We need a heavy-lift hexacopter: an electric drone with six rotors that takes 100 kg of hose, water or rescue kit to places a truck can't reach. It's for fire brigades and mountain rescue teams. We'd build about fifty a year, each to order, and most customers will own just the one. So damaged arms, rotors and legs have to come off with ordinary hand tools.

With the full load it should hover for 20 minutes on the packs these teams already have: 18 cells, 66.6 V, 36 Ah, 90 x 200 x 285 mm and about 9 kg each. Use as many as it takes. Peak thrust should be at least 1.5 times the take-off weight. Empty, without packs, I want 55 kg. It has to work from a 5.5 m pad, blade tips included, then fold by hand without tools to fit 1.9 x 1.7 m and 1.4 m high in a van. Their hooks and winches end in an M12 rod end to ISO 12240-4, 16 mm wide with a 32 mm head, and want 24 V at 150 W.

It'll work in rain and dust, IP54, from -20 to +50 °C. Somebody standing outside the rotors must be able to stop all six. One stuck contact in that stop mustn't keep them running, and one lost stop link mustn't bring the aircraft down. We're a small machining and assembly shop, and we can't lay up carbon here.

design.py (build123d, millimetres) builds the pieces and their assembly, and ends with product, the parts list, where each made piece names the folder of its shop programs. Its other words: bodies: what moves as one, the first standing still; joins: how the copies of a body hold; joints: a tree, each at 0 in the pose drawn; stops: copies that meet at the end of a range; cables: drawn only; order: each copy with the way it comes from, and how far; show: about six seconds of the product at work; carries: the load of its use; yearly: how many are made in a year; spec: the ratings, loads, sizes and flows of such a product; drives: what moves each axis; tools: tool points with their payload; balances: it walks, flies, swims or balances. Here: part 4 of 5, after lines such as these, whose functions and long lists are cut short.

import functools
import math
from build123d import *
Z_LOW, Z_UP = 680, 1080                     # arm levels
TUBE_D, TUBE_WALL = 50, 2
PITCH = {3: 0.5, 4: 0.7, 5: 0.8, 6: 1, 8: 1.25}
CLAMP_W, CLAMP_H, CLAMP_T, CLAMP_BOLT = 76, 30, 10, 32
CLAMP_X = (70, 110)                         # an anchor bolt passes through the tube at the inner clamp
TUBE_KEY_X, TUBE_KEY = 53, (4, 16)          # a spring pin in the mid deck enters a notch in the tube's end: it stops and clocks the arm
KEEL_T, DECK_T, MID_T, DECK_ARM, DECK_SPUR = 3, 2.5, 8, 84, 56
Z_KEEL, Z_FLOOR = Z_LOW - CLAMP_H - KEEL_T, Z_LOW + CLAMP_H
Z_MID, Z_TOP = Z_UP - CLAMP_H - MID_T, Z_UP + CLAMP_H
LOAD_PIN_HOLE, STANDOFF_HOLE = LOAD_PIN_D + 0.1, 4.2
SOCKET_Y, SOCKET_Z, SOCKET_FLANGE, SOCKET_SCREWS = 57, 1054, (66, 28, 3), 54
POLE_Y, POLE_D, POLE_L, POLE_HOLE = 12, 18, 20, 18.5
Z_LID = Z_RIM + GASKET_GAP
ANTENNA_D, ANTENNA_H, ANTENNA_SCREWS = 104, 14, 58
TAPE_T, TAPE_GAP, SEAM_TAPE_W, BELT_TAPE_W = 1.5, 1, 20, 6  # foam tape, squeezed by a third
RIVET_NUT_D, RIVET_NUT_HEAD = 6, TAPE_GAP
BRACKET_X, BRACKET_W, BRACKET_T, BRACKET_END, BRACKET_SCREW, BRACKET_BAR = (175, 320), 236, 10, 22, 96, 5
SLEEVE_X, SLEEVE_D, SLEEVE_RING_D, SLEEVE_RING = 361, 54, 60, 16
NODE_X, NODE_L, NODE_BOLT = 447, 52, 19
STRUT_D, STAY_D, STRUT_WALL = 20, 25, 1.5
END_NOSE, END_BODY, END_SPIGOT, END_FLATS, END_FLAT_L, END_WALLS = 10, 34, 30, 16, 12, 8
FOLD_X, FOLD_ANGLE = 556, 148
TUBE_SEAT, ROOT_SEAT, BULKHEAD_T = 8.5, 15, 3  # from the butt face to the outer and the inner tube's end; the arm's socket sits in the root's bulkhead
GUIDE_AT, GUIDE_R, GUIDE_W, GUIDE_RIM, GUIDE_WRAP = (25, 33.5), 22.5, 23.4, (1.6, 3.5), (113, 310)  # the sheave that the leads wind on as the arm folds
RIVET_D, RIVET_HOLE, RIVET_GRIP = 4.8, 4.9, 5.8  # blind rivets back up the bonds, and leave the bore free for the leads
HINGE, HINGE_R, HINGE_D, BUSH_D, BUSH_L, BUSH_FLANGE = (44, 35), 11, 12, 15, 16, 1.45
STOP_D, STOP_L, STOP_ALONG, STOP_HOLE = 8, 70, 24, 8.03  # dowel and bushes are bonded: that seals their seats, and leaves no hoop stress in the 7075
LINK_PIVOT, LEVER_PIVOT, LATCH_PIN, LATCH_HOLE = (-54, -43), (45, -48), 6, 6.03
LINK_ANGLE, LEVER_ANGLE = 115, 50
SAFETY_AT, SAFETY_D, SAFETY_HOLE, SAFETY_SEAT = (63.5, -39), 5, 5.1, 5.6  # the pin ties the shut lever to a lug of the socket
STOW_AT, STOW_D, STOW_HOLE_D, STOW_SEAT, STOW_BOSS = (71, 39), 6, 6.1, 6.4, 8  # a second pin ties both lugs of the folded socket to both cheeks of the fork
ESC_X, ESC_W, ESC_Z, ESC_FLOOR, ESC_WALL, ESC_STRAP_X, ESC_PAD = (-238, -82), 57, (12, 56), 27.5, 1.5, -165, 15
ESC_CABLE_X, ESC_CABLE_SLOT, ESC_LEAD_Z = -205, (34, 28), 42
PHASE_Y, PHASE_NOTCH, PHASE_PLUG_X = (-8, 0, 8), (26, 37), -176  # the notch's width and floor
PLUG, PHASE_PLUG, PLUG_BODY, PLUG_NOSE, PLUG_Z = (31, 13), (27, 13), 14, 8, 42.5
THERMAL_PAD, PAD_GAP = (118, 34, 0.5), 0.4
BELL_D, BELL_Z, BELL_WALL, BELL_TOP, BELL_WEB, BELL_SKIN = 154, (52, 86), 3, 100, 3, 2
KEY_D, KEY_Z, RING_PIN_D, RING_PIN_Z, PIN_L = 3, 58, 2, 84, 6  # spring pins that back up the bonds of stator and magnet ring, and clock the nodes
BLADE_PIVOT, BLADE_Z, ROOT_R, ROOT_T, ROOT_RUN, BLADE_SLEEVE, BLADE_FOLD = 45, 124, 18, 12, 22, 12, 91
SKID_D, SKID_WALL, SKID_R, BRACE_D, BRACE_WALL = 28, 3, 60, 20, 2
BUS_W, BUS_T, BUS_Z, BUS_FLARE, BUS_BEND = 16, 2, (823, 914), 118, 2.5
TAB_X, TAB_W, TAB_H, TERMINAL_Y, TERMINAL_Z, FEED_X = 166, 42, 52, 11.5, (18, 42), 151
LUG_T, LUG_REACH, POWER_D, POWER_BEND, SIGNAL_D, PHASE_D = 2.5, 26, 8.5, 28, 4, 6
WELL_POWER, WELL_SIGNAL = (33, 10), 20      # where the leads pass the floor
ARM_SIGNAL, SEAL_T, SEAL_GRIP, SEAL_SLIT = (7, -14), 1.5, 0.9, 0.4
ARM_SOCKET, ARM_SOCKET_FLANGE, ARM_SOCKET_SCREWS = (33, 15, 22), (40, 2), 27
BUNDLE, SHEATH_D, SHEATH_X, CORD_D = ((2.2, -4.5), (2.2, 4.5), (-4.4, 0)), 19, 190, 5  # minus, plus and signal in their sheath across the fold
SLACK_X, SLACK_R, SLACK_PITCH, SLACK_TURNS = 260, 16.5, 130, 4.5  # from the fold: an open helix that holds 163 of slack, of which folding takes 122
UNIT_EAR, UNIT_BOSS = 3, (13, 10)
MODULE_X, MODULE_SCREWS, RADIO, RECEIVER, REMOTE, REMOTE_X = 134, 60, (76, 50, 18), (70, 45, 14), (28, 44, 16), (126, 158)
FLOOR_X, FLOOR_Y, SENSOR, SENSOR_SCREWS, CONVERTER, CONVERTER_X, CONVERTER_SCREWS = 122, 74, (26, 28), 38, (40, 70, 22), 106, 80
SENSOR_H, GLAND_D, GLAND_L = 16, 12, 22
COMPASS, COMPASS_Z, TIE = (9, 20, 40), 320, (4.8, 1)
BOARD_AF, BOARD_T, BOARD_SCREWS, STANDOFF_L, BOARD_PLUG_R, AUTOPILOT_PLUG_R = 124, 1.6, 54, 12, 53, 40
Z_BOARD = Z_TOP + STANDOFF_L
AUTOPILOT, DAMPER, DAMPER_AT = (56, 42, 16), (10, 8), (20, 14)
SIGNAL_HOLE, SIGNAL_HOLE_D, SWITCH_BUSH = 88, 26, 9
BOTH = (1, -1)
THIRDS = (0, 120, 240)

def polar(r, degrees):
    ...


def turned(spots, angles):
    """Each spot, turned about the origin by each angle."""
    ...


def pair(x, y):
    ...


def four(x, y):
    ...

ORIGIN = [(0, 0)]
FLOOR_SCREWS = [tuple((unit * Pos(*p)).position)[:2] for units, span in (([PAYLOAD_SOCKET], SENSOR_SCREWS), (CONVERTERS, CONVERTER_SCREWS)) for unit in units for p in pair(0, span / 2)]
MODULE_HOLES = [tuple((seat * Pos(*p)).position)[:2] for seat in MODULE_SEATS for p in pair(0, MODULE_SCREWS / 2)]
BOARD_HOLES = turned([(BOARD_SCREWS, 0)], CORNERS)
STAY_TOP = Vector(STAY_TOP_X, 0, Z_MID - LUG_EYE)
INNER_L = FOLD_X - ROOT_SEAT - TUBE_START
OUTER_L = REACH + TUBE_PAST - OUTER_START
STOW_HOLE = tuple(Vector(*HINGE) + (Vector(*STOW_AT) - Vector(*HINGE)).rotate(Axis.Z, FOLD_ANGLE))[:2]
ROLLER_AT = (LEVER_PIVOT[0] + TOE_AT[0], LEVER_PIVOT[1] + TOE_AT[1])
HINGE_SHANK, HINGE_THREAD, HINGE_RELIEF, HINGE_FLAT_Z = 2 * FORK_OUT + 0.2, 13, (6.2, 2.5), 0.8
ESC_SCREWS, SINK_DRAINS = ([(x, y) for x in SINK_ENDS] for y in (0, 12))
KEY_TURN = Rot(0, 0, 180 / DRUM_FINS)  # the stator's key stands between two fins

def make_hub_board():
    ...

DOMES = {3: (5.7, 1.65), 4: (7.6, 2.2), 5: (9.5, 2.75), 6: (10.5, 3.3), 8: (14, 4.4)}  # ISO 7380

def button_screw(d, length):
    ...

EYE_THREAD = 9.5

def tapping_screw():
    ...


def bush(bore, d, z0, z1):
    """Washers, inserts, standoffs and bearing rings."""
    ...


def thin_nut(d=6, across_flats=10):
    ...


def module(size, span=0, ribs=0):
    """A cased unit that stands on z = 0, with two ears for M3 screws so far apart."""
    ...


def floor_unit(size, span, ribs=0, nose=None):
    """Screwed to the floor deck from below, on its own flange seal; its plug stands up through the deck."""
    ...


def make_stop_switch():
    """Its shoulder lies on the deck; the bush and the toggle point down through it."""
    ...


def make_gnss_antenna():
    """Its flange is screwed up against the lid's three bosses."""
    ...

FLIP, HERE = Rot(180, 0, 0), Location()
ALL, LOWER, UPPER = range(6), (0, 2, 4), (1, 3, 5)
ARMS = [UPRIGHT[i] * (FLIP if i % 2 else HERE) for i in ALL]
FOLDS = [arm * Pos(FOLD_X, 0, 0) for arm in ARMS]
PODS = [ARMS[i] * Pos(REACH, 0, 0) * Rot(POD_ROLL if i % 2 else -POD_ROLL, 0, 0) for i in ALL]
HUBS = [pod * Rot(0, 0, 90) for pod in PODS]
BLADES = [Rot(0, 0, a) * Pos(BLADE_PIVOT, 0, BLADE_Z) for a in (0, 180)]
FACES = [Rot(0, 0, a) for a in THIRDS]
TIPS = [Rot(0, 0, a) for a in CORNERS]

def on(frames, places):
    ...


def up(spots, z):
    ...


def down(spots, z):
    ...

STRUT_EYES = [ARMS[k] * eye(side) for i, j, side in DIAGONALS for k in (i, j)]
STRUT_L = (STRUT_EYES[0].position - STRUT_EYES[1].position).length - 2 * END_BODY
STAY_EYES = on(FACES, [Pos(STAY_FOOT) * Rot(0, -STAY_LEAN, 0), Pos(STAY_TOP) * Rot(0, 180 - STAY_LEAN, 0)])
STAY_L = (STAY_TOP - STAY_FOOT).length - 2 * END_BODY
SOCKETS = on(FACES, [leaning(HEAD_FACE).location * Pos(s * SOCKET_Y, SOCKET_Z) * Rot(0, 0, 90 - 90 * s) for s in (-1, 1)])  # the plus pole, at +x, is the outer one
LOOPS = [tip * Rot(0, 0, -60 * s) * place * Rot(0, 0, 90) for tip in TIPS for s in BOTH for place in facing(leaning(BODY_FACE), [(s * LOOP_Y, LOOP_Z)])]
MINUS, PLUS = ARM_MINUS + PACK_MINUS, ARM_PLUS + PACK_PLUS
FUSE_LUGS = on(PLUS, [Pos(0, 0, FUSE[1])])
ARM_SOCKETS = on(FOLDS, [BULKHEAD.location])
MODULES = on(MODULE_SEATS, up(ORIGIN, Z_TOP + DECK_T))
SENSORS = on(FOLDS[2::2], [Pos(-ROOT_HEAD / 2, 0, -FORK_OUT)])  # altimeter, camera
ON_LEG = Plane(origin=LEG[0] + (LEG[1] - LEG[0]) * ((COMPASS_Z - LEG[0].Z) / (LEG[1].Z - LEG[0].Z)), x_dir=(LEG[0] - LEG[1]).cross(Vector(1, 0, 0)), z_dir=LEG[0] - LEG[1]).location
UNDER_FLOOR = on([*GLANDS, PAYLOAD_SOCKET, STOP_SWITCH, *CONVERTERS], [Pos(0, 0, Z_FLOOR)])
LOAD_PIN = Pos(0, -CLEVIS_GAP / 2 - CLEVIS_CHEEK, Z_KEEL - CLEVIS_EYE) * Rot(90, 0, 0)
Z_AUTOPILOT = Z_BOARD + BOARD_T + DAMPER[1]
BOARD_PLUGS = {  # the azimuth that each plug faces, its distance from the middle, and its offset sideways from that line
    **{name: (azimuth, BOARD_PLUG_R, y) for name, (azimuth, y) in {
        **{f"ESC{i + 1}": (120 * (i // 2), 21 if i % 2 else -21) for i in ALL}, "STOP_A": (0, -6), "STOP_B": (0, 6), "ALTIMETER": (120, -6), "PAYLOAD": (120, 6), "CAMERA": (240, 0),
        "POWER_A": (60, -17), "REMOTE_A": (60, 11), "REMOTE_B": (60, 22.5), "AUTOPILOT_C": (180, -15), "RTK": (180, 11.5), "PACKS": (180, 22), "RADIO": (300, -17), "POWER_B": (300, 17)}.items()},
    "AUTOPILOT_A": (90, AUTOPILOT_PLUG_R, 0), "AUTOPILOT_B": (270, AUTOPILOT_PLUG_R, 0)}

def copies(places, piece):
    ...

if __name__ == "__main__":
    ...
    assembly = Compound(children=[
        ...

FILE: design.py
        *copies(on(UNDER_FLOOR[:2], [Pos(0, 0, DECK_T)]), thin_nut(GLAND_D, 18)),  # Gland nut
        UNDER_FLOOR[2] * floor_unit((*SENSOR, 9), SENSOR_SCREWS, nose=(22, 14)),  # Payload socket-1
        UNDER_FLOOR[3] * Pos(0, 0, DECK_T) * make_stop_switch(),  # Stop switch-1
        UNDER_FLOOR[3] * FLIP * thin_nut(),  # Switch nut-1
        *copies(UNDER_FLOOR[4:6], floor_unit(CONVERTER, CONVERTER_SCREWS, 5)),  # Avionics converter
        UNDER_FLOOR[6] * floor_unit(CONVERTER, CONVERTER_SCREWS, 5),  # Payload converter-1
        *copies(down(FLOOR_SCREWS, Z_FLOOR - UNIT_EAR), button_screw(3, 6)),  # Floor unit screw
        *copies(up(BOARD_HOLES, Z_TOP), bush(3, STANDOFF_HOLE, 0, STANDOFF_L)),  # Board standoff
        Pos(0, 0, Z_BOARD) * make_hub_board(),  # Hub board-1
        *copies(up(BOARD_HOLES, Z_BOARD + BOARD_T), button_screw(3, 8)),  # Board screw
        *copies(up(four(*DAMPER_AT), Z_BOARD + BOARD_T), bush(3, DAMPER[0], 0, DAMPER[1])),  # Damper
        Pos(0, 0, Z_AUTOPILOT) * module(AUTOPILOT),  # Flight controller-1
        MODULES[0] * module(RADIO, MODULE_SCREWS, 9),  # Data radio-1
        MODULES[1] * module(RECEIVER, MODULE_SCREWS),  # RTK receiver-1
        *copies(MODULES[2:], module(REMOTE, MODULE_SCREWS)),  # Stop receiver
        *copies(up(MODULE_HOLES, Z_TOP + DECK_T + UNIT_EAR), button_screw(3, 6)),  # Module screw
        Pos(0, 0, Z_LID + 4) * make_gnss_antenna(),  # GNSS antenna-1
        *copies(down(turned([(ANTENNA_SCREWS, 0)], THIRDS), Z_LID + 2), tapping_screw()),  # Antenna screw
    ])


# ================================================================ the product
def made(name, material, finish, **more):
    return {name: {"folder": name.lower().replace(" ", "_"), "material": material, "finish": finish, **more}}


def bought(name, what, finish=None, **more):
    return {name: {"bought": what, **({"finish": finish} if finish else {}), **more}}


def carbon(name, d, wall, length):
    """Roll-wrapped tube of 1.55 g/cm3, supplied centreless ground to 0.05, cut and drilled."""
    return bought(name, f"ground carbon fibre tube {d} x {d - 2 * wall:g} x {length:.0f}", "#1f1f21 plastic", material="carbon fibre", grams=round(math.pi * (d - wall) * wall * length * 0.00155))


def female(d, spots, z0, z1):
    return [{"male": False, "d": d, "pitch": PITCH[d], "from": [*p, z0], "to": [*p, z1]} for p in spots]


AL, AL_TO_BEND, AL_STRONG, STAINLESS = "aluminium 6061-T6", "aluminium 6061-T4", "aluminium 7075-T6", "stainless steel 303"
RED, BLACK, DARK, GREY, POWDER = "#d8151b", "#1a1a1b plastic", "#232325 anodised", "#47484b anodised", "#232325 paint"
MOTOR = "frameless brushless outrunner motor, stator 141 x 26, 36 slots, 42 magnets, class H, 45 rpm/V, 75 V, 25 N m"
LUG, ROLLER = "crimp cable lug 16 mm2", "sealed full-complement needle track roller NATV6-PP, 6 x 19 x 12, 7 kN static"
FUSE_KIND, ARM_LINK = "bolt-through terminal fuse {} A 80 V DC", "sealed keyed {}, 2 poles 100 V 150 A and 7 signal pins"
TAPE = f"self-adhesive closed-cell EPDM foam tape {{}} x {TAPE_T}"
STRAP = "polyester webbing strap 25 x 1200 with cam buckle, 2.5 kN"
BLADE = "carbon folding propeller blade 58 inch, {}, steel-bushed for a 12 mm pin, in pairs balanced to 0.2 g, 2,700 rpm"
PIECES = {
    **made("Keel", AL_STRONG, DARK), **made("Floor deck", AL_STRONG, DARK), **made("Mid deck", AL_STRONG, DARK), **made("Top deck", AL_STRONG, DARK),
    **made("Tube clamp", AL, DARK), **made("Post", AL, "aluminium"), **made("Payload clevis", AL_STRONG, DARK),
    **made("Body shell", "ASA", f"{RED} plastic"), **made("Head shell", "ASA", f"{RED} plastic"), **made("Lid", "PA12", f"{RED} paint"),
    **made("Arm collar", "ASA", f"{RED} plastic"), **made("Lid gasket", "foam", "black rubber"), **made("Lid post", AL, "aluminium"),
    **made("Well seal", "rubber EPDM", "black rubber"), **made("Phase seal", "rubber EPDM", "black rubber"), **made("Fuse cover", "ASA", f"{RED} plastic"),
    **made("Floor gasket", "foam", "black rubber"), **made("Cover gasket", "foam", "black rubber"), **made("Stay seal", "foam", "black rubber"),
    **made("Strap loop", AL_TO_BEND, DARK), **made("Battery bay", "PP-GF30", "#252526 plastic"), **made("Bay bracket", AL, DARK), **made("Tube cap", AL, DARK),
    **made("Tube sleeve", AL, GREY), **made("Node saddle", AL_STRONG, DARK), **made("Node cap", AL, GREY),
    **made("Leg socket", AL, DARK), **made("Leg saddle", AL, DARK), **made("Leg strap", AL, DARK),
    **made("Far skid", AL, POWDER), **made("Near skid", AL, POWDER), **made("Rear brace", AL, POWDER), **made("Front brace", AL, POWDER),
    **made("Strut end", AL_STRONG, GREY), **made("Stay end", AL_STRONG, GREY), **made("Stay lug", AL_STRONG, DARK),
    **made("Fold root", AL_STRONG, GREY), **made("Fold socket", AL_STRONG, GREY), **made("Hinge bush", "phosphor bronze", "bronze"), **made("Cable guide", "PA12", BLACK),
    **made("Hinge pin", "stainless steel 420", "stainless steel", threads=[{"male": True, "d": 8, "pitch": PITCH[8], "from": [0, 0, -HINGE_SHANK - HINGE_RELIEF[1]], "to": [0, 0, -HINGE_SHANK - HINGE_THREAD]}]),
    **made("Latch link", AL_STRONG, GREY), **made("Latch lever", AL_STRONG, "#66686b anodised"),
    **made("Pod saddle", AL, DARK), **made("Pod cover", "ASA", BLACK), **made("Pod top", "ASA", BLACK),
    **made("Controller housing", AL, DARK), **made("Controller strap", AL, DARK), **made("Heat sink", "aluminium 6063-T6", DARK),
    **made("Motor base", AL, DARK), **made("Outer spacer", AL, "aluminium"), **made("Inner spacer", AL, "aluminium"),
    **made("Motor shaft", "stainless steel 420", "stainless steel"), **made("Shaft washer", STAINLESS, "stainless steel"), **made("Bell cap", AL, DARK),
    **made("Blade hub", AL_STRONG, DARK), **made("Blade yoke", AL_STRONG, DARK), **made("Blade sleeve", STAINLESS, "stainless steel"), **made("Blade washer", "PTFE", "#2b2b2b plastic"),
    **made("Long insulator", "phenolic laminate", "#6b4423 plastic"), **made("Short insulator", "phenolic laminate", "#6b4423 plastic"),
    **made("Busbar", "copper", "tin"), **made("Hub board", "FR4", "green"),

    **carbon("Inner tube", TUBE_D, TUBE_WALL, INNER_L), **carbon("Lower tube", TUBE_D, TUBE_WALL, OUTER_L), **carbon("Upper tube", TUBE_D, TUBE_WALL, OUTER_L),
    **carbon("Diagonal tube", STRUT_D, STRUT_WALL, STRUT_L), **carbon("Stay tube", STAY_D, STRUT_WALL, STAY_L),
    **bought("Lower blade", BLADE.format("clockwise"), "#303032 plastic", material="carbon fibre", grams=300),
    **bought("Upper blade", BLADE.format("anticlockwise"), "#303032 plastic", material="carbon fibre", grams=300),
    **bought("Stator", MOTOR, "copper", material="electrical steel", grams=1250), **bought("Magnet ring", MOTOR, "#76787b paint", material="steel", grams=570),
    **bought("Motor controller", "potted field-oriented motor controller, IP67, with PWM, CAN in and out and enable inputs, 80 V 120 A, 220 A peak", "#1d5b34 plastic", grams=190,
             threads=female(3, ESC_SCREWS, ESC_Z[1], ESC_Z[1] - PAD_GAP - 6)),
    **bought("Thermal pad", "self-adhesive acrylic gap pad {} x {} x {}, 3 W/mK".format(*THERMAL_PAD), "#8d93a0 rubber", material="rubber", grams=6),
    **bought("Arm plug", f"latching {ARM_LINK.format('plug')}", "black plastic", material="PA6", grams=24),
    **bought("Arm socket", f"flanged {ARM_LINK.format('socket')}, with potted leads", "black plastic", material="PA6", grams=30),
    **bought("Phase plug", "latching sealed keyed plug, 3 poles 100 V 150 A", "black plastic", material="PA6", grams=18),
    **bought("Pack socket", "anti-spark battery socket, touch-proof to IP2X unmated, with sealed flange and potted leads, 2 poles 100 V 150 A and 2 CAN pins", "#f39a1e plastic", grams=42),
    **bought("Pack fuse", FUSE_KIND.format(175), "#c9c5b8 plastic", material="ceramic", grams=14), **bought("Arm fuse", FUSE_KIND.format(150), "#c9c5b8 plastic", material="ceramic", grams=14),
    **bought("Fuse bush", "glass-epoxy insulating shoulder bush M6", "#6b4423 plastic", grams=1),
    **bought("Cable lug", f"{LUG} M6", "tin", material="copper", grams=7), **bought("Fuse lug", f"{LUG} M8", "tin", material="copper", grams=9),
    **bought("Terminal washer", "conical spring washer DIN 6796 M6", "zinc steel", material="spring steel", grams=1.4),
    **bought("Belt tape", TAPE.format(BELT_TAPE_W), "black rubber", material="foam", grams=1), **bought("Seam tape", TAPE.format(SEAM_TAPE_W), "black rubber", material="foam", grams=1.5),
    **bought("Pack strap", STRAP, "black fabric", material="fabric", grams=30, flexible=True), **bought("Strap buckle", STRAP, "blackened steel", material="zinc", grams=35),
    **bought("Avionics converter", "potted DC-DC converter 40-90 V to 12 V 5 A, IP67, with fused input lead", "#232325 anodised", grams=90),
    **bought("Payload converter", "potted DC-DC converter 40-90 V to 24 V 8 A, IP67, with fused input lead and output", "#232325 anodised", grams=110),
    **bought("Radar altimeter", "radar altimeter 12 V 2 W, CAN, IP67", BLACK, grams=30),
    **bought("Landing camera", "landing camera 12 V 2 W, Ethernet video, IP67", BLACK, grams=30),
    **bought("Compass", "self-adhesive remote compass 12 V 0.3 W, CAN with terminator, IP67", BLACK, grams=12),
    **bought("Compass tie", "cable tie 4.8 x 160", BLACK, material="PA6", grams=1, flexible=True),
    **bought("Payload socket", "flanged circular socket, 5 poles, 24 V 10 A, IP67", "chrome", grams=28),
    **bought("Flight controller", "flight controller 12 V 4 W with two supply inputs, three inertial sensors and barometer", "#35373a paint", grams=65),
    **bought("Data radio", "data and video radio 12 V 8 W with serial and Ethernet ports and built-in aerials", "aluminium", grams=95),
    **bought("Stop receiver", "remote stop receiver 12 V 1 W, own radio link, line to a twin whose command it obeys while its own link is lost, two force-guided relays in series with a feedback contact", "#e0b81a plastic", grams=28),
    **bought("RTK receiver", "RTK satellite receiver 12 V 2 W", "#35373a paint", grams=50),
    **bought("GNSS antenna", "multi-band GNSS antenna with ground plane", "white plastic", grams=110),
    **bought("Damper", "self-adhesive damping mount 10 x 8", "blue rubber", material="rubber", grams=1),
    **bought("Stop switch", "sealed toggle switch with locking lever, 4 poles, 28 V 5 A", "black plastic", grams=10,
             threads=[{"male": True, "d": 6, "pitch": 0.75, "from": [0, 0, 0], "to": [0, 0, -SWITCH_BUSH]}]),
    **bought("Safety pin", "ball-lock pin 5 x 27", "stainless steel", material="stainless steel", grams=9),
    **bought("Stow pin", f"ball-lock pin {STOW_D} x 75", "stainless steel", material="stainless steel", grams=24),
    **bought("Load pin", "ball-lock pin 12 x 35", "stainless steel", material="stainless steel", grams=65),
    **bought("Rivet nut", "closed-end blind rivet nut M4, flat head", "stainless steel", material="stainless steel", grams=1.7, threads=female(4, ORIGIN, RIVET_NUT_HEAD, -11)),
    **bought("Circlip", "internal circlip DIN 472 35 x 1.5", "blackened steel", material="spring steel", grams=4, flexible=True),
    **bought("Fold stop", f"hardened dowel pin ISO 8734 {STOP_D} x {STOP_L}", "stainless steel", material="stainless steel 420", grams=27),
    **bought("Latch pin", f"hardened clevis pin {LATCH_PIN} x 40, grooved for an E-clip", "stainless steel", material="stainless steel 420", grams=10),
    **bought("Roller inner ring", ROLLER, "stainless steel", material="bearing steel", grams=7), **bought("Roller outer ring", ROLLER, "stainless steel", material="bearing steel", grams=14),
    **bought("Eye bolt", f"shoulder screw ISO 7379 6 x {END_FLATS}, M5", "zinc steel", material="alloy steel", grams=7,
             threads=[{"male": True, "d": 5, "pitch": PITCH[5], "from": [0, 0, -END_FLATS], "to": [0, 0, -END_FLATS - EYE_THREAD]}]),
    **bought("Blind rivet", f"closed-end blind rivet ISO 16585 {RIVET_D} x 12", "stainless steel", material="stainless steel", grams=2, set=True),
    **bought("Tube key", f"spring pin ISO 8752 {TUBE_KEY[0]} x {TUBE_KEY[1]}", "stainless steel", material="stainless spring steel", grams=1),
    **bought("Node key", f"spring pin ISO 8752 {KEY_D} x {PIN_L}", "stainless steel", material="stainless spring steel", grams=0.2),
    **bought("Stator key", f"spring pin ISO 8752 {KEY_D} x {PIN_L}", "blackened steel", material="spring steel", grams=0.2),
    **bought("Ring pin", f"spring pin ISO 8752 {RING_PIN_D} x {PIN_L}", "blackened steel", material="spring steel", grams=0.1),

    # Zinc and black screws are class 10.9, flake coated, and stainless ones A2-70; those without a lock nut go in with a threadlocker that spares plastics.
    **{name: {"bought": size, **({"finish": finish} if finish else {})} for finish, sizes in {
        None: {"BEARING 6003": ["Bearing outer ring", "Bearing inner ring"], "STANDOFF M3x12": ["Board standoff"], "ORING 50x2": ["Collar ring"], "NYLON M4": ["Lid washer"],
               "GLAND M12": ["Gland"], "DIN137 M6": ["Lever washer"]},
        "zinc steel": {
            "ISO4762 M5x75": ["Lower hub bolt", "Post bolt"], "ISO4762 M5x70": ["Upper hub bolt", "Upper anchor bolt"], "ISO4017 M6x16": ["Anvil bolt"], "ISO4035 M12x1.5": ["Gland nut"],
            "CLINCH M6": ["Terminal nut"], "CLINCH M4": ["Feed nut"]},
        "stainless steel": {
            "ISO4762 M5x55": ["Leg saddle screw"], "ISO4762 M5x30": ["Leg strap screw"], "ISO4762 M6x45": ["Leg bolt"], "ISO4762 M6x16": ["Motor screw"],
            "ISO4762 M6x25": ["Fuse screw"], "ISO4762 M6x12": ["Terminal screw"], "ISO7380 M4x6": ["Feed screw"],
            "ISO7380 M5x16": ["Post screw"], "ISO7380 M8x16": ["Clevis screw", "Shaft screw"], "ISO7380 M5x10": ["Loop screw"], "ISO7380 M5x14": ["Insulator screw"],
            "ISO7380 M4x10": ["Lid post screw"], "ISO7380 M4x14": ["Lid screw"], "ISO7380 M3x6": ["Floor unit screw", "Module screw", "Arm socket screw"], "ISO7380 M3x8": ["Board screw", "Sensor screw"],
            "TAPPING 2.9x9.5": ["Antenna screw"], "ISO7380 M3x12": ["Socket screw"], "ISO10511 M3": ["Socket nut"], "ISO4035 M6": ["Anvil nut"], "ISO4035 M6x0.75": ["Switch nut"],
            "ISO7040 M5": ["Hub nut", "Eye nut"], "ISO7040 M6": ["Leg nut"], "ISO7040 M8": ["Hinge nut", "Blade nut"],
            "ISO7089 M8": ["Hinge washer"], "ISO2338 5x10": ["Anti-twist pin"], "ISO2338 6x26": ["Roller pin"], "DIN6799 5": ["Latch clip"], "ROD M5x25": ["Insulator stud"]},
        "blackened steel": {
            "ISO4762 M5x20": ["Cap screw", "Node screw", "Strap screw"], "ISO4762 M4x8": ["Cover screw"], "ISO4762 M3x8": ["Controller screw", "Sink screw"], "ISO10642 M3x8": ["Bell screw"],
            "ISO7380 M5x12": ["Bay floor screw", "Lug screw"], "ISO7380 M6x50": ["Rotor screw"], "ISO7380 M8x40": ["Blade bolt"], "ISO7380 M4x12": ["Bay back screw", "Fuse cover screw"]},
    }.items() for size, names in sizes.items() for name in names},
}


def of(name, i=0, count=1):
    """The names of the i-th set of so many copies."""
    return [f"{name}-{i * count + k + 1}" for k in range(count)]


def one(name, i=0):
    return f"{name}-{i + 1}"


def outer_tube_of(i):
    return one("Upper tube" if i % 2 else "Lower tube", i // 2)


def blades_of(i):
    return of("Upper blade" if i % 2 else "Lower blade", i // 2, 2)


def point(frame, *p):
    return [round(v, 3) for v in (frame * Pos(*p)).position]


def way(frame, *v):
    return [round(c, 6) for c in (frame * Pos(*v)).position - frame.position]


def sets(i, counts):
    return [copy for name, count in counts.items() for copy in of(name, i, count)]


# ---------------------------------------------------------------- bodies, joints and joins
BODIES, JOINTS, STOPS, JOINS = {"frame": ["Keel-1"], "load pin": ["Load pin-1"]}, [], [], []


def ready_to_fold(n):
    """Latch open, and the blades laid back along the arm."""
    return {f"lever {n}": LEVER_ANGLE, f"link {n}": LINK_ANGLE, f"blade {n}a": 90, f"blade {n}b": -90, f"rotor {n}": STOW_TURN}


STOW_TURN, NEIGHBOUR_FOLD, PIN_PULL, STOW_PULL = 10, 138, 40, 85
NODE_CLOSERS = ["Leg saddle-1", "Node cap-1", "Leg socket-1", "Node cap-2", "Leg socket-2", "Node cap-3"]
for i in ALL:
    n, fold, pod = i + 1, FOLDS[i], PODS[i]
    neighbour = (i - 2 if i % 2 else i + 2) % 6 + 1
    BODIES[f"outer arm {n}"] = [outer_tube_of(i), *of("Blind rivet", 2 * i + 1, 2), *sets(i, {
        "Fold socket": 1, "Cable guide": 1, "Hinge bush": 2, "Anvil bolt": 1, "Anvil nut": 1, "Pod saddle": 1, "Anti-twist pin": 1, "Tube cap": 2, "Cap screw": 4, "Pod cover": 1, "Pod top": 1, "Cover screw": 2,
        "Controller housing": 1, "Phase seal": 1, "Controller strap": 1, "Strap screw": 2, "Heat sink": 1, "Thermal pad": 1, "Sink screw": 4, "Motor controller": 1, "Arm plug": 1, "Phase plug": 1,
        "Controller screw": 2, "Motor base": 1, "Motor screw": 4, "Stator": 1, "Stator key": 1, "Bearing outer ring": 2, "Outer spacer": 1, "Circlip": 1})]
    BODIES[f"bell {n}"] = sets(i, {"Motor shaft": 1, "Bearing inner ring": 2, "Inner spacer": 1, "Shaft washer": 1, "Shaft screw": 1, "Bell cap": 1, "Bell screw": 2, "Magnet ring": 1, "Ring pin": 2,
                                   "Blade hub": 1, "Blade yoke": 1, "Rotor screw": 4, "Blade sleeve": 2, "Blade washer": 4, "Blade bolt": 2, "Blade nut": 2})
    BODIES[f"latch link {n}"] = sets(i, {"Latch link": 1, "Latch pin": 2, "Latch clip": 2, "Lever washer": 2})
    BODIES[f"latch lever {n}"] = sets(i, {"Latch lever": 1, "Roller pin": 1, "Roller inner ring": 1})
    BODIES[f"toe {n}"] = of("Roller outer ring", i)
    BODIES[f"safety pin {n}"] = of("Safety pin", i)
    BODIES[f"stow pin {n}"] = of("Stow pin", i)
    JOINTS += [
        {"name": f"link {n}", "type": "hinge", "on": "frame", "moves": f"latch link {n}", "at": point(fold, *LINK_PIVOT), "axis": way(fold, 0, 0, -1), "range": [0, LINK_ANGLE],
         "after": {f"lever {n}": LEVER_ANGLE}, "holds_by": "hand"},
        {"name": f"lever {n}", "type": "hinge", "on": f"latch link {n}", "moves": f"latch lever {n}", "at": point(fold, *LEVER_PIVOT), "axis": way(fold, 0, 0, -1), "range": [0, LEVER_ANGLE],
         "holds_by": [one("Lever washer", 2 * i), one("Latch lever", i)]},
        {"name": f"roller {n}", "type": "hinge", "on": f"latch lever {n}", "moves": f"toe {n}", "at": point(fold, *ROLLER_AT), "axis": way(fold, 0, 0, 1)},
        {"name": f"catch {n}", "type": "slide", "on": f"latch lever {n}", "moves": f"safety pin {n}", "at": point(fold, *SAFETY_AT), "axis": [0, 0, 1], "range": [0, PIN_PULL], "loose": True},
        {"name": f"stow {n}", "type": "slide", "on": "frame", "moves": f"stow pin {n}", "at": point(fold, *STOW_HOLE), "axis": [0, 0, 1], "range": [0, STOW_PULL], "loose": True},
        # The latch holds the arm when it is spread, and the stow pin when it is folded; in flight that pin is parked in the fork.
        {"name": f"fold {n}", "type": "hinge", "on": "frame", "moves": f"outer arm {n}", "at": point(fold, *HINGE), "axis": way(fold, 0, 0, 1), "range": [0, FOLD_ANGLE],
         "after": {**ready_to_fold(n), **ready_to_fold(neighbour), f"fold {neighbour}": NEIGHBOUR_FOLD}, "holds_by": [one("Roller outer ring", i), one("Anvil bolt", i)]},
        {"name": f"rotor {n}", "type": "hinge", "on": f"outer arm {n}", "moves": f"bell {n}", "at": point(pod, 0, 0, sum(BELL_Z) / 2), "axis": way(pod, 0, 0, 1)}]
    STOPS += [
        {"joint": f"fold {n}", "at": 0, "between": [one("Fold socket", i), one("Fold root", i)]},
        {"joint": f"fold {n}", "at": FOLD_ANGLE, "between": [one("Fold socket", i), one("Fold stop", i)]},
        {"joint": f"link {n}", "at": 0, "between": [one("Latch link", i), one("Fold socket", i)]},
        {"joint": f"link {n}", "at": LINK_ANGLE, "between": [one("Latch link", i), one("Fold root", i)]},
        {"joint": f"lever {n}", "at": 0, "between": [one("Latch lever", i), one("Latch link", i)]},
        {"joint": f"lever {n}", "at": LEVER_ANGLE, "between": [one("Latch lever", i), one("Fold socket", i)]}]
    for k, letter in enumerate("ab"):
        BODIES[f"wing {n}{letter}"] = [blades_of(i)[k]]
        JOINTS.append({"name": f"blade {n}{letter}", "type": "hinge", "on": f"bell {n}", "moves": f"wing {n}{letter}", "at": point(HUBS[i] * BLADES[k], 0, 0, 0), "axis": way(pod, 0, 0, 1),
                       "range": [-BLADE_FOLD, BLADE_FOLD], "holds_by": [of("Blade washer", i, 4)[k], blades_of(i)[k]]})
        STOPS += [{"joint": f"blade {n}{letter}", "at": s * BLADE_FOLD, "between": [blades_of(i)[k], one("Blade hub", i)]} for s in BOTH]
    JOINS += [[one("Tube sleeve", i), one("Inner tube", i), "glue"], [one("Fold root", i), one("Inner tube", i), "glue"], [one("Fold socket", i), outer_tube_of(i), "glue"],
              [one("Fold stop", i), one("Fold root", i), "glue"], [one("Anti-twist pin", i), one("Pod saddle", i), "press"], [one("Circlip", i), one("Motor base", i), "snap"],
              [one("Stator", i), one("Motor base", i), "glue"], [one("Stator key", i), one("Motor base", i), "press"], [one("Magnet ring", i), one("Bell cap", i), "glue"],
              [NODE_CLOSERS[i], one("Inner tube", i), "clamp"], [one("Tube cap", 2 * i), outer_tube_of(i), "clamp"], [one("Controller strap", i), outer_tube_of(i), "clamp"]]
    JOINS += [[one("Node key", i), one("Node saddle", i), "press"], [one("Roller pin", i), one("Latch lever", i), "glue"], [one("Cable guide", i), one("Fold socket", i), "glue"],
              *[[copy, one("Fold socket", i), "glue"] for copy in of("Hinge bush", i, 2)], [one("Pack strap", i), one("Bay bracket", i // 2 * 2), "tie"]]
    for name, seat in (("Ring pin", "Bell cap"), ("Bearing outer ring", "Motor base"), ("Bearing inner ring", "Motor shaft")):
        JOINS += [[copy, one(seat, i), "press"] for copy in of(name, i, 2)]
    JOINS += [[clip, pin, "snap"] for clip, pin in zip(of("Latch clip", i, 2), of("Latch pin", i, 2))]
    JOINS += [[one("Arm plug", i), one("Motor controller", i), "snap"], [one("Arm plug", 6 + i), one("Arm socket", i), "snap"], [one("Phase plug", i), one("Motor controller", i), "snap"],
              [one("Phase seal", i), one("Controller housing", i), "glue"], [one("Thermal pad", i), one("Heat sink", i), "glue"]]
    JOINS += [[end, one("Diagonal tube", i), "glue"] for end in of("Strut end", i, 2)]
    JOINS += [[one("Stay end", i), one("Stay tube", i // 2), "glue"], [one("Tube cap", 12 + i), one("Inner tube", i // 2 * 2), "clamp"],
              [one("Pod top", i), one("Pod cover", i), "glue"], *[[nut, one("Body shell", i // 2), "crimp"] for nut in of("Rivet nut", i, 2)]]
JOINTS.append({"name": "release", "type": "slide", "on": "frame", "moves": "load pin", "at": point(LOAD_PIN, 0, 0, 0), "axis": [0, -1, 0], "range": [0, 48], "loose": True})
JOINS += [[brace_name, skid_name, "weld"] for brace_name in ("Rear brace-1", "Front brace-1") for skid_name in ("Far skid-1", "Near skid-1")]  # TIG, then aged as one
JOINS += [["Leg strap-1", skid_name, "clamp"] for skid_name in ("Far skid-1", "Near skid-1")]
JOINS += [[collar, "Head shell-1", "glue"] for collar in of("Arm collar", 0, 3)]
JOINS += [[seal, "Floor deck-1", "glue"] for seal in ("Well seal-1", "Floor gasket-1")]
for k in range(3):
    JOINS += [[one(tape, k), one("Body shell", k), "glue"] for tape in ("Belt tape", "Seam tape")]
    JOINS += [[one("Stay seal", k), one("Stay end", 2 * k + 1), "glue"]]
    JOINS += [[nut, one("Body shell", k), "crimp"] for nut in of("Rivet nut", 4 + k, 3)]
for pole, bus in enumerate(of("Busbar", 0, 2)):
    JOINS += [[nut, bus, "press"] for nut in of("Terminal nut", pole, 12) + of("Feed nut", pole, 3)]
JOINS += [[key, "Mid deck-1", "press"] for key in of("Tube key", 0, 3)]
JOINS += [["Compass-1", "Far skid-1", "glue"], ["Compass tie-1", "Far skid-1", "tie"]]
JOINS += [[standoff, "Top deck-1", "press"] for standoff in of("Board standoff", 0, 3)]
JOINS += [[damper, unit, "glue"] for damper in of("Damper", 0, 4) for unit in ("Hub board-1", "Flight controller-1")]


# ---------------------------------------------------------------- order of assembly
# Every lead is made up on the bench, and each arm's harness parts at the fold. The inner one is fed lugs first through the root's bulkhead, until its socket seats.
# The outer one is wound round its shock cord on a rod, and pushed into the open tube with its plug; the cord is knotted, and the plug drawn up through the slot.
# A controller is plugged in while it is held over its housing, which the slack allows, and an outer arm while it is half folded; either comes off the same way.
# The power leads' lugs hang in the core until head and upper arms are on. Then all are bolted on, with their fuses, through the windows, where a straight driver meets each screw.
# For service, fuses and busbar joints lie behind the three covers; board and avionics come out through the hatch, and converters and sensors from below.
OUT, IN, LEFT, RIGHT, ABOVE, BELOW = (1, 0, 0), (-1, 0, 0), (0, 1, 0), (0, -1, 0), (0, 0, 1), (0, 0, -1)


def first(name):
    return {"put": [name]}


def put(names, side, travel, frame=HERE):
    return {"put": [names] if isinstance(names, str) else names, "from": way(frame, *side), "travel": travel}


def aside(name, steps, side, travel, frame=HERE):
    """Builds a group on the bench, and puts it in."""
    return [{"group": name, "steps": steps}, put(f"@{name}", side, travel, frame)]


def saddle_steps(i):
    return aside(f"node {i + 1}", [first(one("Node saddle", i)), put(one("Node key", i), ABOVE, 10, ARMS[i])], ABOVE, 50, ARMS[i])


def rivet_steps(k, frame):
    return [put(rivet, side, 15, frame) for rivet, side in zip(of("Blind rivet", k, 2), (ABOVE, BELOW))]


def fitting_steps(i):
    if i % 2:
        return [*saddle_steps(i), put(one("Node cap", i // 2), BELOW, 50, ARMS[i]), put(of("Node screw", i - 1, 4), BELOW, 40, ARMS[i])]
    return [put(one("Stay lug", i), ABOVE, 30, ARMS[i]), put(of("Lug screw", i, 2), ABOVE, 30, ARMS[i])]


def inner_arm_steps(i):
    f = FOLDS[i]
    return [first(one("Fold root", i)), put(one("Fold stop", i), ABOVE, 80, f), put(one("Inner tube", i), IN, 90, f), put(one("Tube sleeve", i), IN, 380, f), *rivet_steps(2 * i, f),
            put(one("Arm socket", i), OUT, 40, f), put(of("Arm socket screw", i, 2), OUT, 20, f), *fitting_steps(i)]


def bell_steps(i):
    """The bell goes in on its shaft, which the upper bearing guides for 14 mm before the magnets reach the stator."""
    f = PODS[i]
    return [first(one("Bell cap", i)), put(one("Magnet ring", i), BELOW, 15, f), *[put(pin, side, 10, f) for pin, side in zip(of("Ring pin", i, 2), (OUT, IN))],
            put(one("Motor shaft", i), BELOW, 55, f), put(of("Bell screw", i, 2), ABOVE, 15, f)]


def motor_steps(i):
    f, (outer_low, outer_high), (inner_low, inner_high) = PODS[i], of("Bearing outer ring", i, 2), of("Bearing inner ring", i, 2)
    return [first(one("Motor base", i)), put(one("Stator key", i), OUT, 10, f * KEY_TURN), put([outer_low, inner_low], ABOVE, 55, f), put([one("Outer spacer", i), one("Inner spacer", i)], ABOVE, 45, f),
            put([outer_high, inner_high], ABOVE, 20, f), put(one("Circlip", i), ABOVE, 10, f), put(one("Stator", i), ABOVE, 55, f), *aside(f"bell cap {i + 1}", bell_steps(i), ABOVE, 60, f),
            put(one("Shaft washer", i), BELOW, 10, f), put(one("Shaft screw", i), BELOW, 25, f),
            *aside(f"saddle {i + 1}", [first(one("Pod saddle", i)), put(one("Anti-twist pin", i), ABOVE, 15, f)], BELOW, 20, f), put(of("Motor screw", i, 4), BELOW, 45, f)]


def outer_arm_steps(i):
    f, p = FOLDS[i], PODS[i]
    top_bush, bottom_bush = of("Hinge bush", i, 2)
    return [first(one("Fold socket", i)), put(top_bush, ABOVE, 20, f), put(bottom_bush, BELOW, 20, f),
            *aside(f"anvil {i + 1}", [first(one("Anvil bolt", i)), put(one("Anvil nut", i), IN, 20, f)], OUT, 20, f),
            put(one("Cable guide", i), IN, 50, f), put(outer_tube_of(i), OUT, 90, f), *rivet_steps(2 * i + 1, f),
            *aside(f"motor {i + 1}", motor_steps(i), ABOVE, 40, p), put(of("Tube cap", i, 2), BELOW, 40, p), put(of("Cap screw", i, 4), BELOW, 45, p),
            *aside(f"housing {i + 1}", [first(one("Controller housing", i)), put(one("Phase seal", i), OUT, 8, p)], ABOVE, 40, p),
            put(one("Controller strap", i), BELOW, 40, p), put(of("Strap screw", i, 2), BELOW, 45, p),
            *aside(f"controller {i + 1}", [first(one("Heat sink", i)), put(one("Thermal pad", i), BELOW, 5, p), put(one("Motor controller", i), BELOW, 20, p),
                                           put(of("Controller screw", i, 2), ABOVE, 20, p), put(one("Arm plug", i), BELOW, 15, p), put(one("Phase plug", i), OUT, 12, p)], ABOVE, 40, p),
            put(of("Sink screw", i, 4), ABOVE, 20, p),
            *aside(f"cover {i + 1}", [first(one("Pod cover", i)), put(one("Pod top", i), ABOVE, 10, p)], BELOW, 100, p), put(of("Cover screw", i, 2), BELOW, 75, p)]


def rotor_steps(i):
    f, washers = PODS[i], of("Blade washer", i, 4)
    return [first(one("Blade hub", i)), put(of("Blade sleeve", i, 2), ABOVE, 25, f), put(washers[:2], ABOVE, 25, f), put(blades_of(i), ABOVE, 40, f), put(washers[2:], ABOVE, 10, f),
            put(one("Blade yoke", i), ABOVE, 15, f), put(of("Blade bolt", i, 2), ABOVE, 50, f), put(of("Blade nut", i, 2), BELOW, 20, f)]


def latch_steps(i):
    f, (top, bottom) = FOLDS[i], of("Lever washer", i, 2)
    lever = [first(one("Latch lever", i)), put([one("Roller inner ring", i), one("Roller outer ring", i)], IN, 25, f), put(one("Roller pin", i), ABOVE, 30, f),
             put(top, ABOVE, 5, f), put(bottom, BELOW, 5, f)]
    return [first(one("Latch link", i)), *aside(f"cam {i + 1}", lever, OUT, 50, f), put(one("Latch pin", 2 * i + 1), ABOVE, 45, f), put(one("Latch clip", 2 * i + 1), OUT, 12, f)]


def hub_steps(arms, half):
    return [put([clamp for i in arms for clamp in of("Tube clamp", 2 * i + half, 2)], ABOVE, 50)]


def eye_steps(k):
    frame = (STRUT_EYES + STAY_EYES)[k]
    return [put(one("Eye bolt", k), LEFT, 28, frame), put(one("Eye nut", k), RIGHT, 10, frame)]


def inside_eye_steps(k):
    """At the top of a stay: down beside the mid deck's spur, then across."""
    return [{"put": [one(name, k)], "path": [way((STRUT_EYES + STAY_EYES)[k], 0, y, 0), [0, 0, 150]]} for name, y in (("Eye bolt", 48), ("Eye nut", -24))]


def strut_steps(tube_name, ends, frame):
    return [first(tube_name), put(ends[0], BELOW, 40, frame), put(ends[1], ABOVE, 40, frame)]


def window_steps(k):
    """The four terminals of each pole at one corner. A lug is drawn to the opening, and pushed aside on to its place."""
    def corner(name, pole=0):
        return of(name, 6 * pole + k, 2) + of(name, 6 * pole + k + 3, 2)

    def lugs(name):
        return [{"put": [lug], "path": [way(TIPS[k], 8, 0, 0), way(TIPS[k], 0, 22 * s, 0), way(TIPS[k], 60, 0, 0)]} for lug, s in zip(corner(name), BOTH * 2)]

    def straight(*sets_of_four):
        return [put(names, OUT, 70, TIPS[k]) for names in sets_of_four]

    return [*lugs("Cable lug"), *straight(corner("Terminal washer"), corner("Terminal screw"), of("Arm fuse", k, 2) + of("Pack fuse", k, 2)),
            *lugs("Fuse lug"), *straight(corner("Fuse bush"), corner("Terminal washer", 1), corner("Fuse screw"))]


ORDER = [first("Keel-1"), put("Payload clevis-1", BELOW, 30), put(of("Clevis screw", 0, 4), ABOVE, 30), *hub_steps(LOWER, 0)]
for i in LOWER:
    ORDER += aside(f"inner arm {i + 1}", inner_arm_steps(i), ABOVE, 60)
ORDER += [*hub_steps(LOWER, 1), *aside("floor", [
    first("Floor deck-1"), put(of("Gland", 0, 2), BELOW, 15), put(of("Gland nut", 0, 2), ABOVE, 15), put(of("Long insulator", 0, 3), ABOVE, 30), put(of("Insulator screw", 0, 3), BELOW, 25),
    put("Stop switch-1", ABOVE, 25), put("Switch nut-1", BELOW, 25), put("Floor gasket-1", ABOVE, 20)], ABOVE, 60),
    put(of("Lower hub bolt", 0, 9), ABOVE, 85), put(of("Hub nut", 0, 9), BELOW, 20), put(of("Post", 0, 6), ABOVE, 30), put(of("Post bolt", 0, 6), BELOW, 85),
    put(of("Insulator stud", 0, 3), ABOVE, 30)]
for pole, name in enumerate(of("Busbar", 0, 2)):
    steps = [first(name), *[put(of("Terminal nut", 6 * pole + k, 2) + of("Terminal nut", 6 * pole + k + 3, 2), IN, 8, tip) for k, tip in enumerate(TIPS)]]
    ORDER += aside(f"bus {pole + 1}", [*steps, put(of("Feed nut", pole, 3), ABOVE, 8), put(of("Feed screw", pole, 3), BELOW, 12)], ABOVE, 280)
    ORDER.append(put(of("Insulator screw", 1, 3) if pole else of("Short insulator", 0, 3), ABOVE, 30))
ORDER += [put("Well seal-1", ABOVE, 20), *aside("mid deck", [
    first("Mid deck-1"), put(of("Tube key", 0, 3), ABOVE, 15), put([one("Stay lug", i) for i in UPPER], BELOW, 20), put([screw for i in UPPER for screw in of("Lug screw", i, 2)], BELOW, 40)], ABOVE, 50),
    put(of("Post screw", 0, 6), ABOVE, 25), *hub_steps(UPPER, 0), *hub_steps(UPPER, 1),
    *aside("top deck", [first("Top deck-1"), put(of("Board standoff", 0, 3), BELOW, 20), put(of("Lid post", 0, 9), ABOVE, 20), put(of("Lid post screw", 0, 9), BELOW, 15)], ABOVE, 40),
    put(of("Upper hub bolt", 0, 12), ABOVE, 85),  # half a turn short of tight: they line the clamps up, and are tightened with the anchor bolts
    put(["Data radio-1", "RTK receiver-1", *of("Stop receiver", 0, 2)], ABOVE, 20), put(of("Module screw", 0, 8), ABOVE, 15),
    *[step for i in LOWER for step in saddle_steps(i)], put("Leg saddle-1", BELOW, 50), put(of("Leg saddle screw", 0, 4), BELOW, 65)]
for k in range(2):
    ORDER += [put(one("Leg socket", k), BELOW, 50), put(of("Node screw", 2 * k + 1, 4), BELOW, 70)]
ORDER += [*aside("landing gear", [first("Rear brace-1"), put("Far skid-1", LEFT, 40), put("Front brace-1", RIGHT, 40), put("Near skid-1", RIGHT, 40)], BELOW, 80),
          put("Leg strap-1", BELOW, 30), put(of("Leg strap screw", 0, 4), BELOW, 40)]
for k in range(2):
    ORDER += [put(one("Leg bolt", k), OUT, 50, ARMS[2 * k + 2]), put(one("Leg nut", k), IN, 15, ARMS[2 * k + 2])]
for k in range(3):
    steps = [first(one("Body shell", k)), put(of("Rivet nut", 4 + k, 3), OUT, 30, TIPS[k]), put(one("Belt tape", k), OUT, 20, TIPS[k])]
    for j in (2 * k, 2 * k + 1):
        steps += [put([one("Strap loop", j), *of("Rivet nut", j, 2)], ABOVE, 20, LOOPS[j]), put(of("Loop screw", j, 2), BELOW, 18, LOOPS[j])]
    ORDER += aside(f"body {k + 1}", steps, OUT, 200, TIPS[k])
ORDER += [put(one("Seam tape", k), OUT, 10, face) for k, face in enumerate(FACES)]
ORDER += [put(of("Bay bracket", 0, 6), ABOVE, 40), put(of("Tube cap", 2, 6), BELOW, 40), put(of("Cap screw", 2, 12), BELOW, 45)]
for k, face in enumerate(FACES):
    ORDER += [put(one("Battery bay", k), ABOVE, 420), put(of("Bay floor screw", k, 4), ABOVE, 20), put(of("Bay back screw", k, 4), ABOVE, 20, SOCKETS[2 * k]),
              {"put": of("Pack strap", k, 2), "in_place": "threaded"}, put(of("Strap buckle", k, 2), ABOVE, 20),
              *aside(f"stay {k + 1}", [*strut_steps(one("Stay tube", k), of("Stay end", k, 2), STAY_EYES[2 * k]), put(one("Stay seal", k), ABOVE, 40, STAY_EYES[2 * k])], OUT, 150, face)]
    ORDER[-1]["turn"] = {"at": point(face, *STAY_TOP), "axis": way(face, *RIGHT), "angle": 5}  # hooked on at the top, then swung down
    ORDER += [*eye_steps(12 + 2 * k), *inside_eye_steps(13 + 2 * k)]
steps = [first("Head shell-1")]
for k, wall in enumerate(SOCKETS[::2]):
    steps += [put(one("Arm collar", k), OUT, 10, TIPS[k]), put(one("Collar ring", k), OUT, 25, TIPS[k]),
              put(of("Pack socket", k, 2), ABOVE, 35, wall), put(of("Socket screw", k, 4), ABOVE, 20, wall), put(of("Socket nut", k, 4), BELOW, 10, wall)]
ORDER += aside("head", steps, ABOVE, 145)
for k in ALL:
    ORDER += [*aside(f"diagonal {k + 1}", strut_steps(one("Diagonal tube", k), of("Strut end", k, 2), STRUT_EYES[2 * k]), ABOVE, 40, STRUT_EYES[2 * k]), *eye_steps(2 * k)]
for i in UPPER:
    ORDER += aside(f"inner arm {i + 1}", inner_arm_steps(i), OUT, 260, ARMS[i])
ORDER.append(put(of("Upper anchor bolt", 0, 3), ABOVE, 85))
for k in ALL:
    ORDER += eye_steps(2 * k + 1)
for i in ALL:
    f = FOLDS[i]
    ORDER += [put(one("Arm plug", 6 + i), OUT, 20, f), *aside(f"arm {i + 1}", outer_arm_steps(i), OUT, 80, f)]
    ORDER[-1]["turn"] = {"at": point(f, *HINGE), "axis": way(f, *ABOVE), "angle": 90}  # it goes into the fork half folded
    ORDER += [put(one("Hinge pin", i), ABOVE, 95, f), put(one("Hinge washer", i), BELOW, 20, f), put(one("Hinge nut", i), BELOW, 20, f), put(one("Stow pin", i), ABOVE, 90),
              *aside(f"latch {i + 1}", latch_steps(i), RIGHT, 40, f), put(one("Latch pin", 2 * i), ABOVE, 45, f), put(one("Latch clip", 2 * i), IN, 12, f), put(one("Safety pin", i), ABOVE, 50)]
for k, tip in enumerate(TIPS):
    ORDER += [*window_steps(k), put(one("Cover gasket", k), OUT, 25, tip), put(one("Fuse cover", k), OUT, 25, tip), put(of("Fuse cover screw", k, 3), OUT, 70, tip)]
ORDER += [put(["Radar altimeter-1", "Landing camera-1", "Payload socket-1", *of("Avionics converter", 0, 2), "Payload converter-1"], BELOW, 25),
          put(of("Floor unit screw", 0, 8) + of("Sensor screw", 0, 4), BELOW, 30), put("Compass-1", OUT, 20, ON_LEG), {"put": ["Compass tie-1"], "in_place": "tied"},
          put("Hub board-1", ABOVE, 60), put(of("Board screw", 0, 3), ABOVE, 50), put(of("Damper", 0, 4), ABOVE, 50), put("Flight controller-1", ABOVE, 40), put("Lid gasket-1", ABOVE, 20),
          *aside("lid", [first("Lid-1"), put("GNSS antenna-1", BELOW, 30), put(of("Antenna screw", 0, 3), BELOW, 15)], ABOVE, 30), put(of("Lid washer", 0, 9), ABOVE, 10), put(of("Lid screw", 0, 9), ABOVE, 20)]
for i in ALL:
    ORDER += [*aside(f"propeller {i + 1}", rotor_steps(i), ABOVE, 30, PODS[i]), put(of("Rotor screw", i, 4), ABOVE, 60, PODS[i])]
ORDER.append(put("Load pin-1", RIGHT, 48))


# ---------------------------------------------------------------- cables
# 66.6 V (75.6 full), 465 A in loaded hover: six 18S 36 Ah packs; they are out of the bays here. Each has its own cell protection and thermistors, and reports its
#   current, cell voltages, temperature and charge on CAN, through two pins of its socket. The flight controller counts six, and warns if one is missing, hot or idle.
#   Each pack socket feeds both busbars by two 16 mm2 leads (78 A), the plus through a 175 A fuse on the busbar.
#   Pulling the six anti-spark plugs is the main disconnect; the empty sockets are touch-proof. The frame carries no current.
#   Each motor controller takes two 16 mm2 leads from the busbars (78 A, 170 A for seconds), the plus through a 150 A fuse of its own, by a plug at the fold
#   and one on itself. It drives its stator by three phase leads with a plug.
# 12 V, 2 x 5 A: two avionics converters under the floor, A and B, fed from the busbars. On the hub board each has a fuse, diode and store for one supply
#   input of the flight controller and one stop channel. Behind other fuses and diodes they share a rail for radio, RTK receiver, camera, and altimeter
#   with compass, each on a fuse of its own.
# 24 V, 8 A: the payload converter under the floor, to the payload socket; a serial line from the hub board commands the module's hook or winch.
# Throttle: one shielded lead to each controller carries its own PWM line, its own enable line, and CAN out and back. The board chains the six into one
#   bus of 32 m at 500 kbit/s, terminated at both ends; it brings telemetry, and the throttle if a PWM line fails. A second bus runs from the compass by the altimeter
#   and the board through the six pack sockets, and is terminated in the last. The camera's Ethernet goes across the board to the radio.
# Stop: two channels, each with its own supply and its own receiver, run through two poles of the stop switch and the two relays of that receiver, all in series,
#   so that no single stuck contact keeps a channel live. The flight controller reads LINK, READY, RUN and the relays' feedback of each, and won't arm until it has seen
#   both channels open and shut. Each controller's enable takes both channels by resistors and diodes of its own: with both open all six gate drivers are blocked,
#   and one channel lost, one receiver restarting or one shorted arm lead stops no other rotor. The receivers start in stop.
#   A line across the hub board gives each the command that the other's link brings. It obeys that while its own link is lost, and keeps its state if both are;
#   then the flight controller lands and stops the motors. The drives are enabled and cut from outside the rotors' ring; the switch under the floor locks them out for service.
# The motors have no brakes and no encoders.
# Beyond each fold's plug the three leads lie in a braided sheath, which winds on to the cable guide's sheave. A shock cord through the coils, stretched from 620 to
#   about 980, pulls it back into the outer tube with 30 N as the arm is spread.
# The leads weigh about 5.7 kg, and are tied to posts, decks and tubes; their mass, ties and small terminals are left out
def run(body, frame, *stops):
    return [[body, point(frame, *p), way(frame, *Vector(d).normalized())] for p, d in stops]


def cable(d, colour, *runs):
    return {"d": d, "finish": f"{colour} rubber", "through": [stop for stops in runs for stop in stops]}


def across_fold(i, y, z):
    """From the back of the plug in the fold's root."""
    back = BULKHEAD_T - ROOT_SEAT + ARM_SOCKET_FLANGE[1] + PLUG_BODY
    return run("frame", FOLDS[i], ((back, y, z), OUT)) + run(f"outer arm {i + 1}", FOLDS[i], ((GUIDE_AT[0], y, z), OUT), ((SHEATH_X, y, z), OUT))


def through_inner_arm(i, k):
    """Lead k of an arm (minus, plus, signal): beside the anchor bolt, and with a quarter twist to the back of the arm's socket."""
    beside, end = (*pair(0, WELL_POWER[1]), ARM_SIGNAL[::-1])[k][::-1], (WELL_POWER[1], -WELL_POWER[1], 0)[k]
    return run("frame", ARMS[i], ((CLAMP_X[0] - 3, *beside), OUT), ((CLAMP_X[1], *beside), OUT), ((SLEEVE_X, *((7, 7), (-7, -7), (3, -3))[k]), OUT)) + run("frame", ARM_SOCKETS[i], ((0, end, -ARM_SOCKET[2]), ABOVE))


def through_outer_arm(i, k):
    """Across the fold, round the coils of slack, and up into the controller's plug."""
    start, y, sweep, back = (-60, 60, 180)[k], (-7.5, 7.5, 0)[k], (28, 28, 16)[k], PLUG_Z - PLUG_BODY
    coils = [((SLACK_X + q * SLACK_PITCH / 4, *polar(SLACK_R, start + 90 * q)), (SLACK_PITCH, *polar(2 * math.pi * SLACK_R, start + 90 * q + 90))) for q in range(int(4 * SLACK_TURNS) + 1)]
    return across_fold(i, *BUNDLE[k]) + run(f"outer arm {i + 1}", FOLDS[i], *coils) + run(f"outer arm {i + 1}", PODS[i], ((ESC_CABLE_X - sweep, y, back - sweep), OUT), ((ESC_CABLE_X, y, back), ABOVE))


def from_lug(lug):
    """Out of the barrel, and round toward the middle of the core."""
    return run("frame", lug, ((LUG_REACH, 0, 4.6), OUT), ((LUG_REACH + POWER_BEND, 0, 4.6 - POWER_BEND), BELOW))


def from_pole(k, pole, rise=0):
    """The back of a pack socket's minus (0) or plus pole (1)."""
    return run("frame", SOCKETS[k], (((2 * pole - 1) * POLE_Y, (1 if k % 2 else -1) * rise, -POLE_L), BELOW))


def from_plug(name):
    a, r, y = BOARD_PLUGS[name]
    return run("frame", Rot(0, 0, a), ((r, y, Z_BOARD + BOARD_T + 4), ABOVE))


def down_the_face(name, y):
    """From a plug on the hub board, over its edge and down through the top deck."""
    a, r, start = BOARD_PLUGS[name]
    return from_plug(name) + run("frame", Rot(0, 0, a), ((70, (start + y) / 2, Z_BOARD + 22), (1, (y - start) / 35, 0)), ((SIGNAL_HOLE, y, Z_TOP + 4), BELOW))


def down_the_core(name, y):
    """On through the mid deck and outside the busbars, toward the floor on the side of y."""
    return down_the_face(name, y) + run("frame", Rot(0, 0, BOARD_PLUGS[name][0]), ((SIGNAL_HOLE, y, Z_MID - 10), BELOW), ((124, y, 900), BELOW), ((130, y + math.copysign(10, y), 805), (0, math.copysign(0.5, y), -1)))


def reverse(stops):
    return [[body, p, [-v for v in d]] for body, p, d in reversed(stops)]


CABLES, POLES, CAN_RISE = [], ("black", "red"), 6.2
PAST_THE_BUS = (  # where an arm's minus and plus lead pass the busbars, in the frame of their corner: to the lower arm, and to the upper one
    (((75, -44, 825), (-1, 0.4, -0.55)), ((80, -46, 905), (-1, 0.25, -0.9))), (((62, 32, 900), (-0.5, -0.35, 1)), ((95, 46, 950), (-1, -0.45, 0.6))))
for i in ALL:
    arm, face, tip, rise = f"outer arm {i + 1}", FACES[i // 2], TIPS[i // 2], 1 if i % 2 else -1
    socket = (i + 1) % 6  # the pack socket beside the same terminals
    for pole, (x, y) in enumerate(pair(*WELL_POWER)):
        lugs = (MINUS, FUSE_LUGS)[pole]
        CABLES.append(cable(POWER_D, POLES[pole], from_lug(lugs[i]), run("frame", tip, PAST_THE_BUS[i % 2][pole]),
                            run("frame", ARMS[i], ((x, y, CLAMP_H + (MID_T if i % 2 else DECK_T)), BELOW)), through_inner_arm(i, pole)))
        CABLES.append(cable(POWER_D, POLES[pole], through_outer_arm(i, pole)))
        CABLES.append(cable(POWER_D, POLES[pole], from_pole(socket, pole),
                            run("frame", SOCKETS[socket], (((-6, POLE_Y + 2)[pole], rise * POWER_BEND, -POLE_L - POWER_BEND), (0, rise, 0))),
                            run("frame", tip, ((104, rise * 72, 905), BELOW)) * (1 - pole), reverse(from_lug(lugs[6 + i]))))
    for y in PHASE_Y:
        CABLES.append(cable(PHASE_D, "black", run(arm, PODS[i], ((PHASE_PLUG_X + PLUG_BODY, y, ESC_LEAD_Z), OUT), ((-125, y, ESC_FLOOR + 4.5), OUT),
                                                  ((ESC_X[1] - 4, y, ESC_LEAD_Z), OUT), ((-64, y, ESC_LEAD_Z), OUT))))
    if i % 2:
        core = run("frame", face, ((62, 7, Z_UP + 14), IN), ((22, 14, Z_UP + 14), (-1, 1.5, 0)))
    else:
        core = run("frame", face, ((SIGNAL_HOLE, -7, Z_MID), BELOW), ((WELL_SIGNAL, 0, BUS_Z[1] + 20), BELOW), ((WELL_SIGNAL, 0, Z_LOW + 15), BELOW))
    CABLES.append(cable(SIGNAL_D, "grey", down_the_face(f"ESC{i + 1}", 7 * rise), core, through_inner_arm(i, 2)))
    CABLES.append(cable(SIGNAL_D, "grey", through_outer_arm(i, 2)))
    CABLES.append(cable(SHEATH_D, "black", across_fold(i, 0, 0)))
    CABLES.append(cable(CORD_D, "white", run(arm, FOLDS[i], ((SHEATH_X, 0, 0), OUT)), run(arm, PODS[i], ((-18, 0, 0), OUT), ((0, 0, -18), BELOW), ((0, 0, -TUBE_D / 2 - 2), BELOW))))
CABLES.append(cable(3, "grey", from_plug("PACKS"), run("frame", TIPS[1], ((85, 42, Z_BOARD + 20), (1, 0.6, 0)), ((112, 58, Z_TOP - 10), BELOW)), reverse(from_pole(4, 1, CAN_RISE))))
for k in (4, 5, 0, 1, 2):  # from socket to socket: over a spur of the mid deck, or under an upper arm
    pole, between = (1, run("frame", TIPS[k // 2], ((138, 0, Z_MID + 4), LEFT))) if k % 2 else (0, run("frame", FACES[k // 2], ((122, 0, SOCKET_Z + 12), LEFT)))
    CABLES.append(cable(3, "grey", from_pole(k, pole, CAN_RISE), between, reverse(from_pole((k + 1) % 6, pole, CAN_RISE))))
for k, converter in zip((0, 2, 1), UNDER_FLOOR[4:]):
    side = 1 if k == 2 else -1
    for pole, z in enumerate(BUS_Z):
        y = -side * (16, 32)[pole]
        CABLES.append(cable(3, POLES[pole], run("frame", TIPS[k], ((FEED_X, -side * DOMES[4][0] / 2, z - 1.5), (0, -side, 0)), ((FEED_X, y, z - (15, 30)[pole]), BELOW), ((FEED_X - 12, 1.1 * y, 790), (-0.5, 0, -1))),
                            run("frame", converter, ((-2, -side * (6 * pole - 3), UNIT_BOSS[1]), BELOW))))

for plug, k, converter in (("POWER_A", 0, UNDER_FLOOR[4]), ("POWER_B", 2, UNDER_FLOOR[5])):
    y = math.copysign(53, BOARD_PLUGS[plug][2])
    CABLES.append(cable(SIGNAL_D, "black", run("frame", converter, ((3, 0, UNIT_BOSS[1]), ABOVE)),
                        run("frame", TIPS[k], ((135, 0.64 * y, 800), ABOVE), ((135, 0.64 * y, 980), ABOVE), ((155, y, Z_MID), ABOVE), ((155, y, Z_TOP + 4), ABOVE), ((90, 0.68 * y, Z_BOARD + 22), IN)),
                        reverse(from_plug(plug))))
for k, plug in enumerate(("ALTIMETER", "CAMERA")):  # out through a gland, and along the underside of a lower arm
    CABLES.append(cable(SIGNAL_D, "grey", down_the_core(plug, -2.3), run("frame", UNDER_FLOOR[k], ((0, 0, 12), BELOW), ((0, 0, -GLAND_L - 2), BELOW)),
                        run("frame", ARMS[2 * k + 2], ((BRACKET_X[0] + 10, -8, -33), OUT), ((NODE_X - 70, 8, -31), OUT), ((NODE_X - NODE_L / 2, 24, -45), OUT), ((NODE_X + NODE_L / 2, 24, -45), OUT)),
                        run("frame", SENSORS[k], ((-SENSOR[0] / 2, 6, -SENSOR_H / 2), OUT))))
CABLES.append(cable(SIGNAL_D, "grey", run("frame", SENSORS[0], ((-SENSOR[0] / 2, -6, -SENSOR_H / 2), IN)),
                    run("frame", ON_LEG, ((SKID_D / 2 + 3, 0, 220), BELOW), ((SKID_D / 2 + 4, 0, COMPASS[2] / 2), BELOW))))
for plug, y in (("STOP_A", -2.3), ("STOP_B", 2.3)):
    CABLES.append(cable(3, "grey", down_the_core(plug, y)[:-1], run("frame", HERE, ((130, y - 12, 805), (0, -0.5, -1))), run("frame", UNDER_FLOOR[3], ((-2 * y, 0, 16), BELOW))))
CABLES.append(cable(SIGNAL_D, "grey", down_the_core("PAYLOAD", 2.3), run("frame", UNDER_FLOOR[2], ((0, -3, UNIT_BOSS[1]), BELOW))))
CABLES.append(cable(5, "black", run("frame", UNDER_FLOOR[6], ((3, 0, UNIT_BOSS[1]), ABOVE), ((3, -FLOOR_Y / 2, 45), RIGHT)), run("frame", UNDER_FLOOR[2], ((0, 3, UNIT_BOSS[1]), BELOW))))
for plug, place, size in (("RADIO", MODULES[0], RADIO), ("RTK", MODULES[1], RECEIVER)):
    y = BOARD_PLUGS[plug][2]
    CABLES.append(cable(SIGNAL_D, "grey", from_plug(plug), run("frame", place, ((BOARD_PLUG_R + 14 - MODULE_X, 0.95 * y, 30), OUT), ((-size[0] / 2, 0.75 * y, 9), (1, 0, -0.4)))))
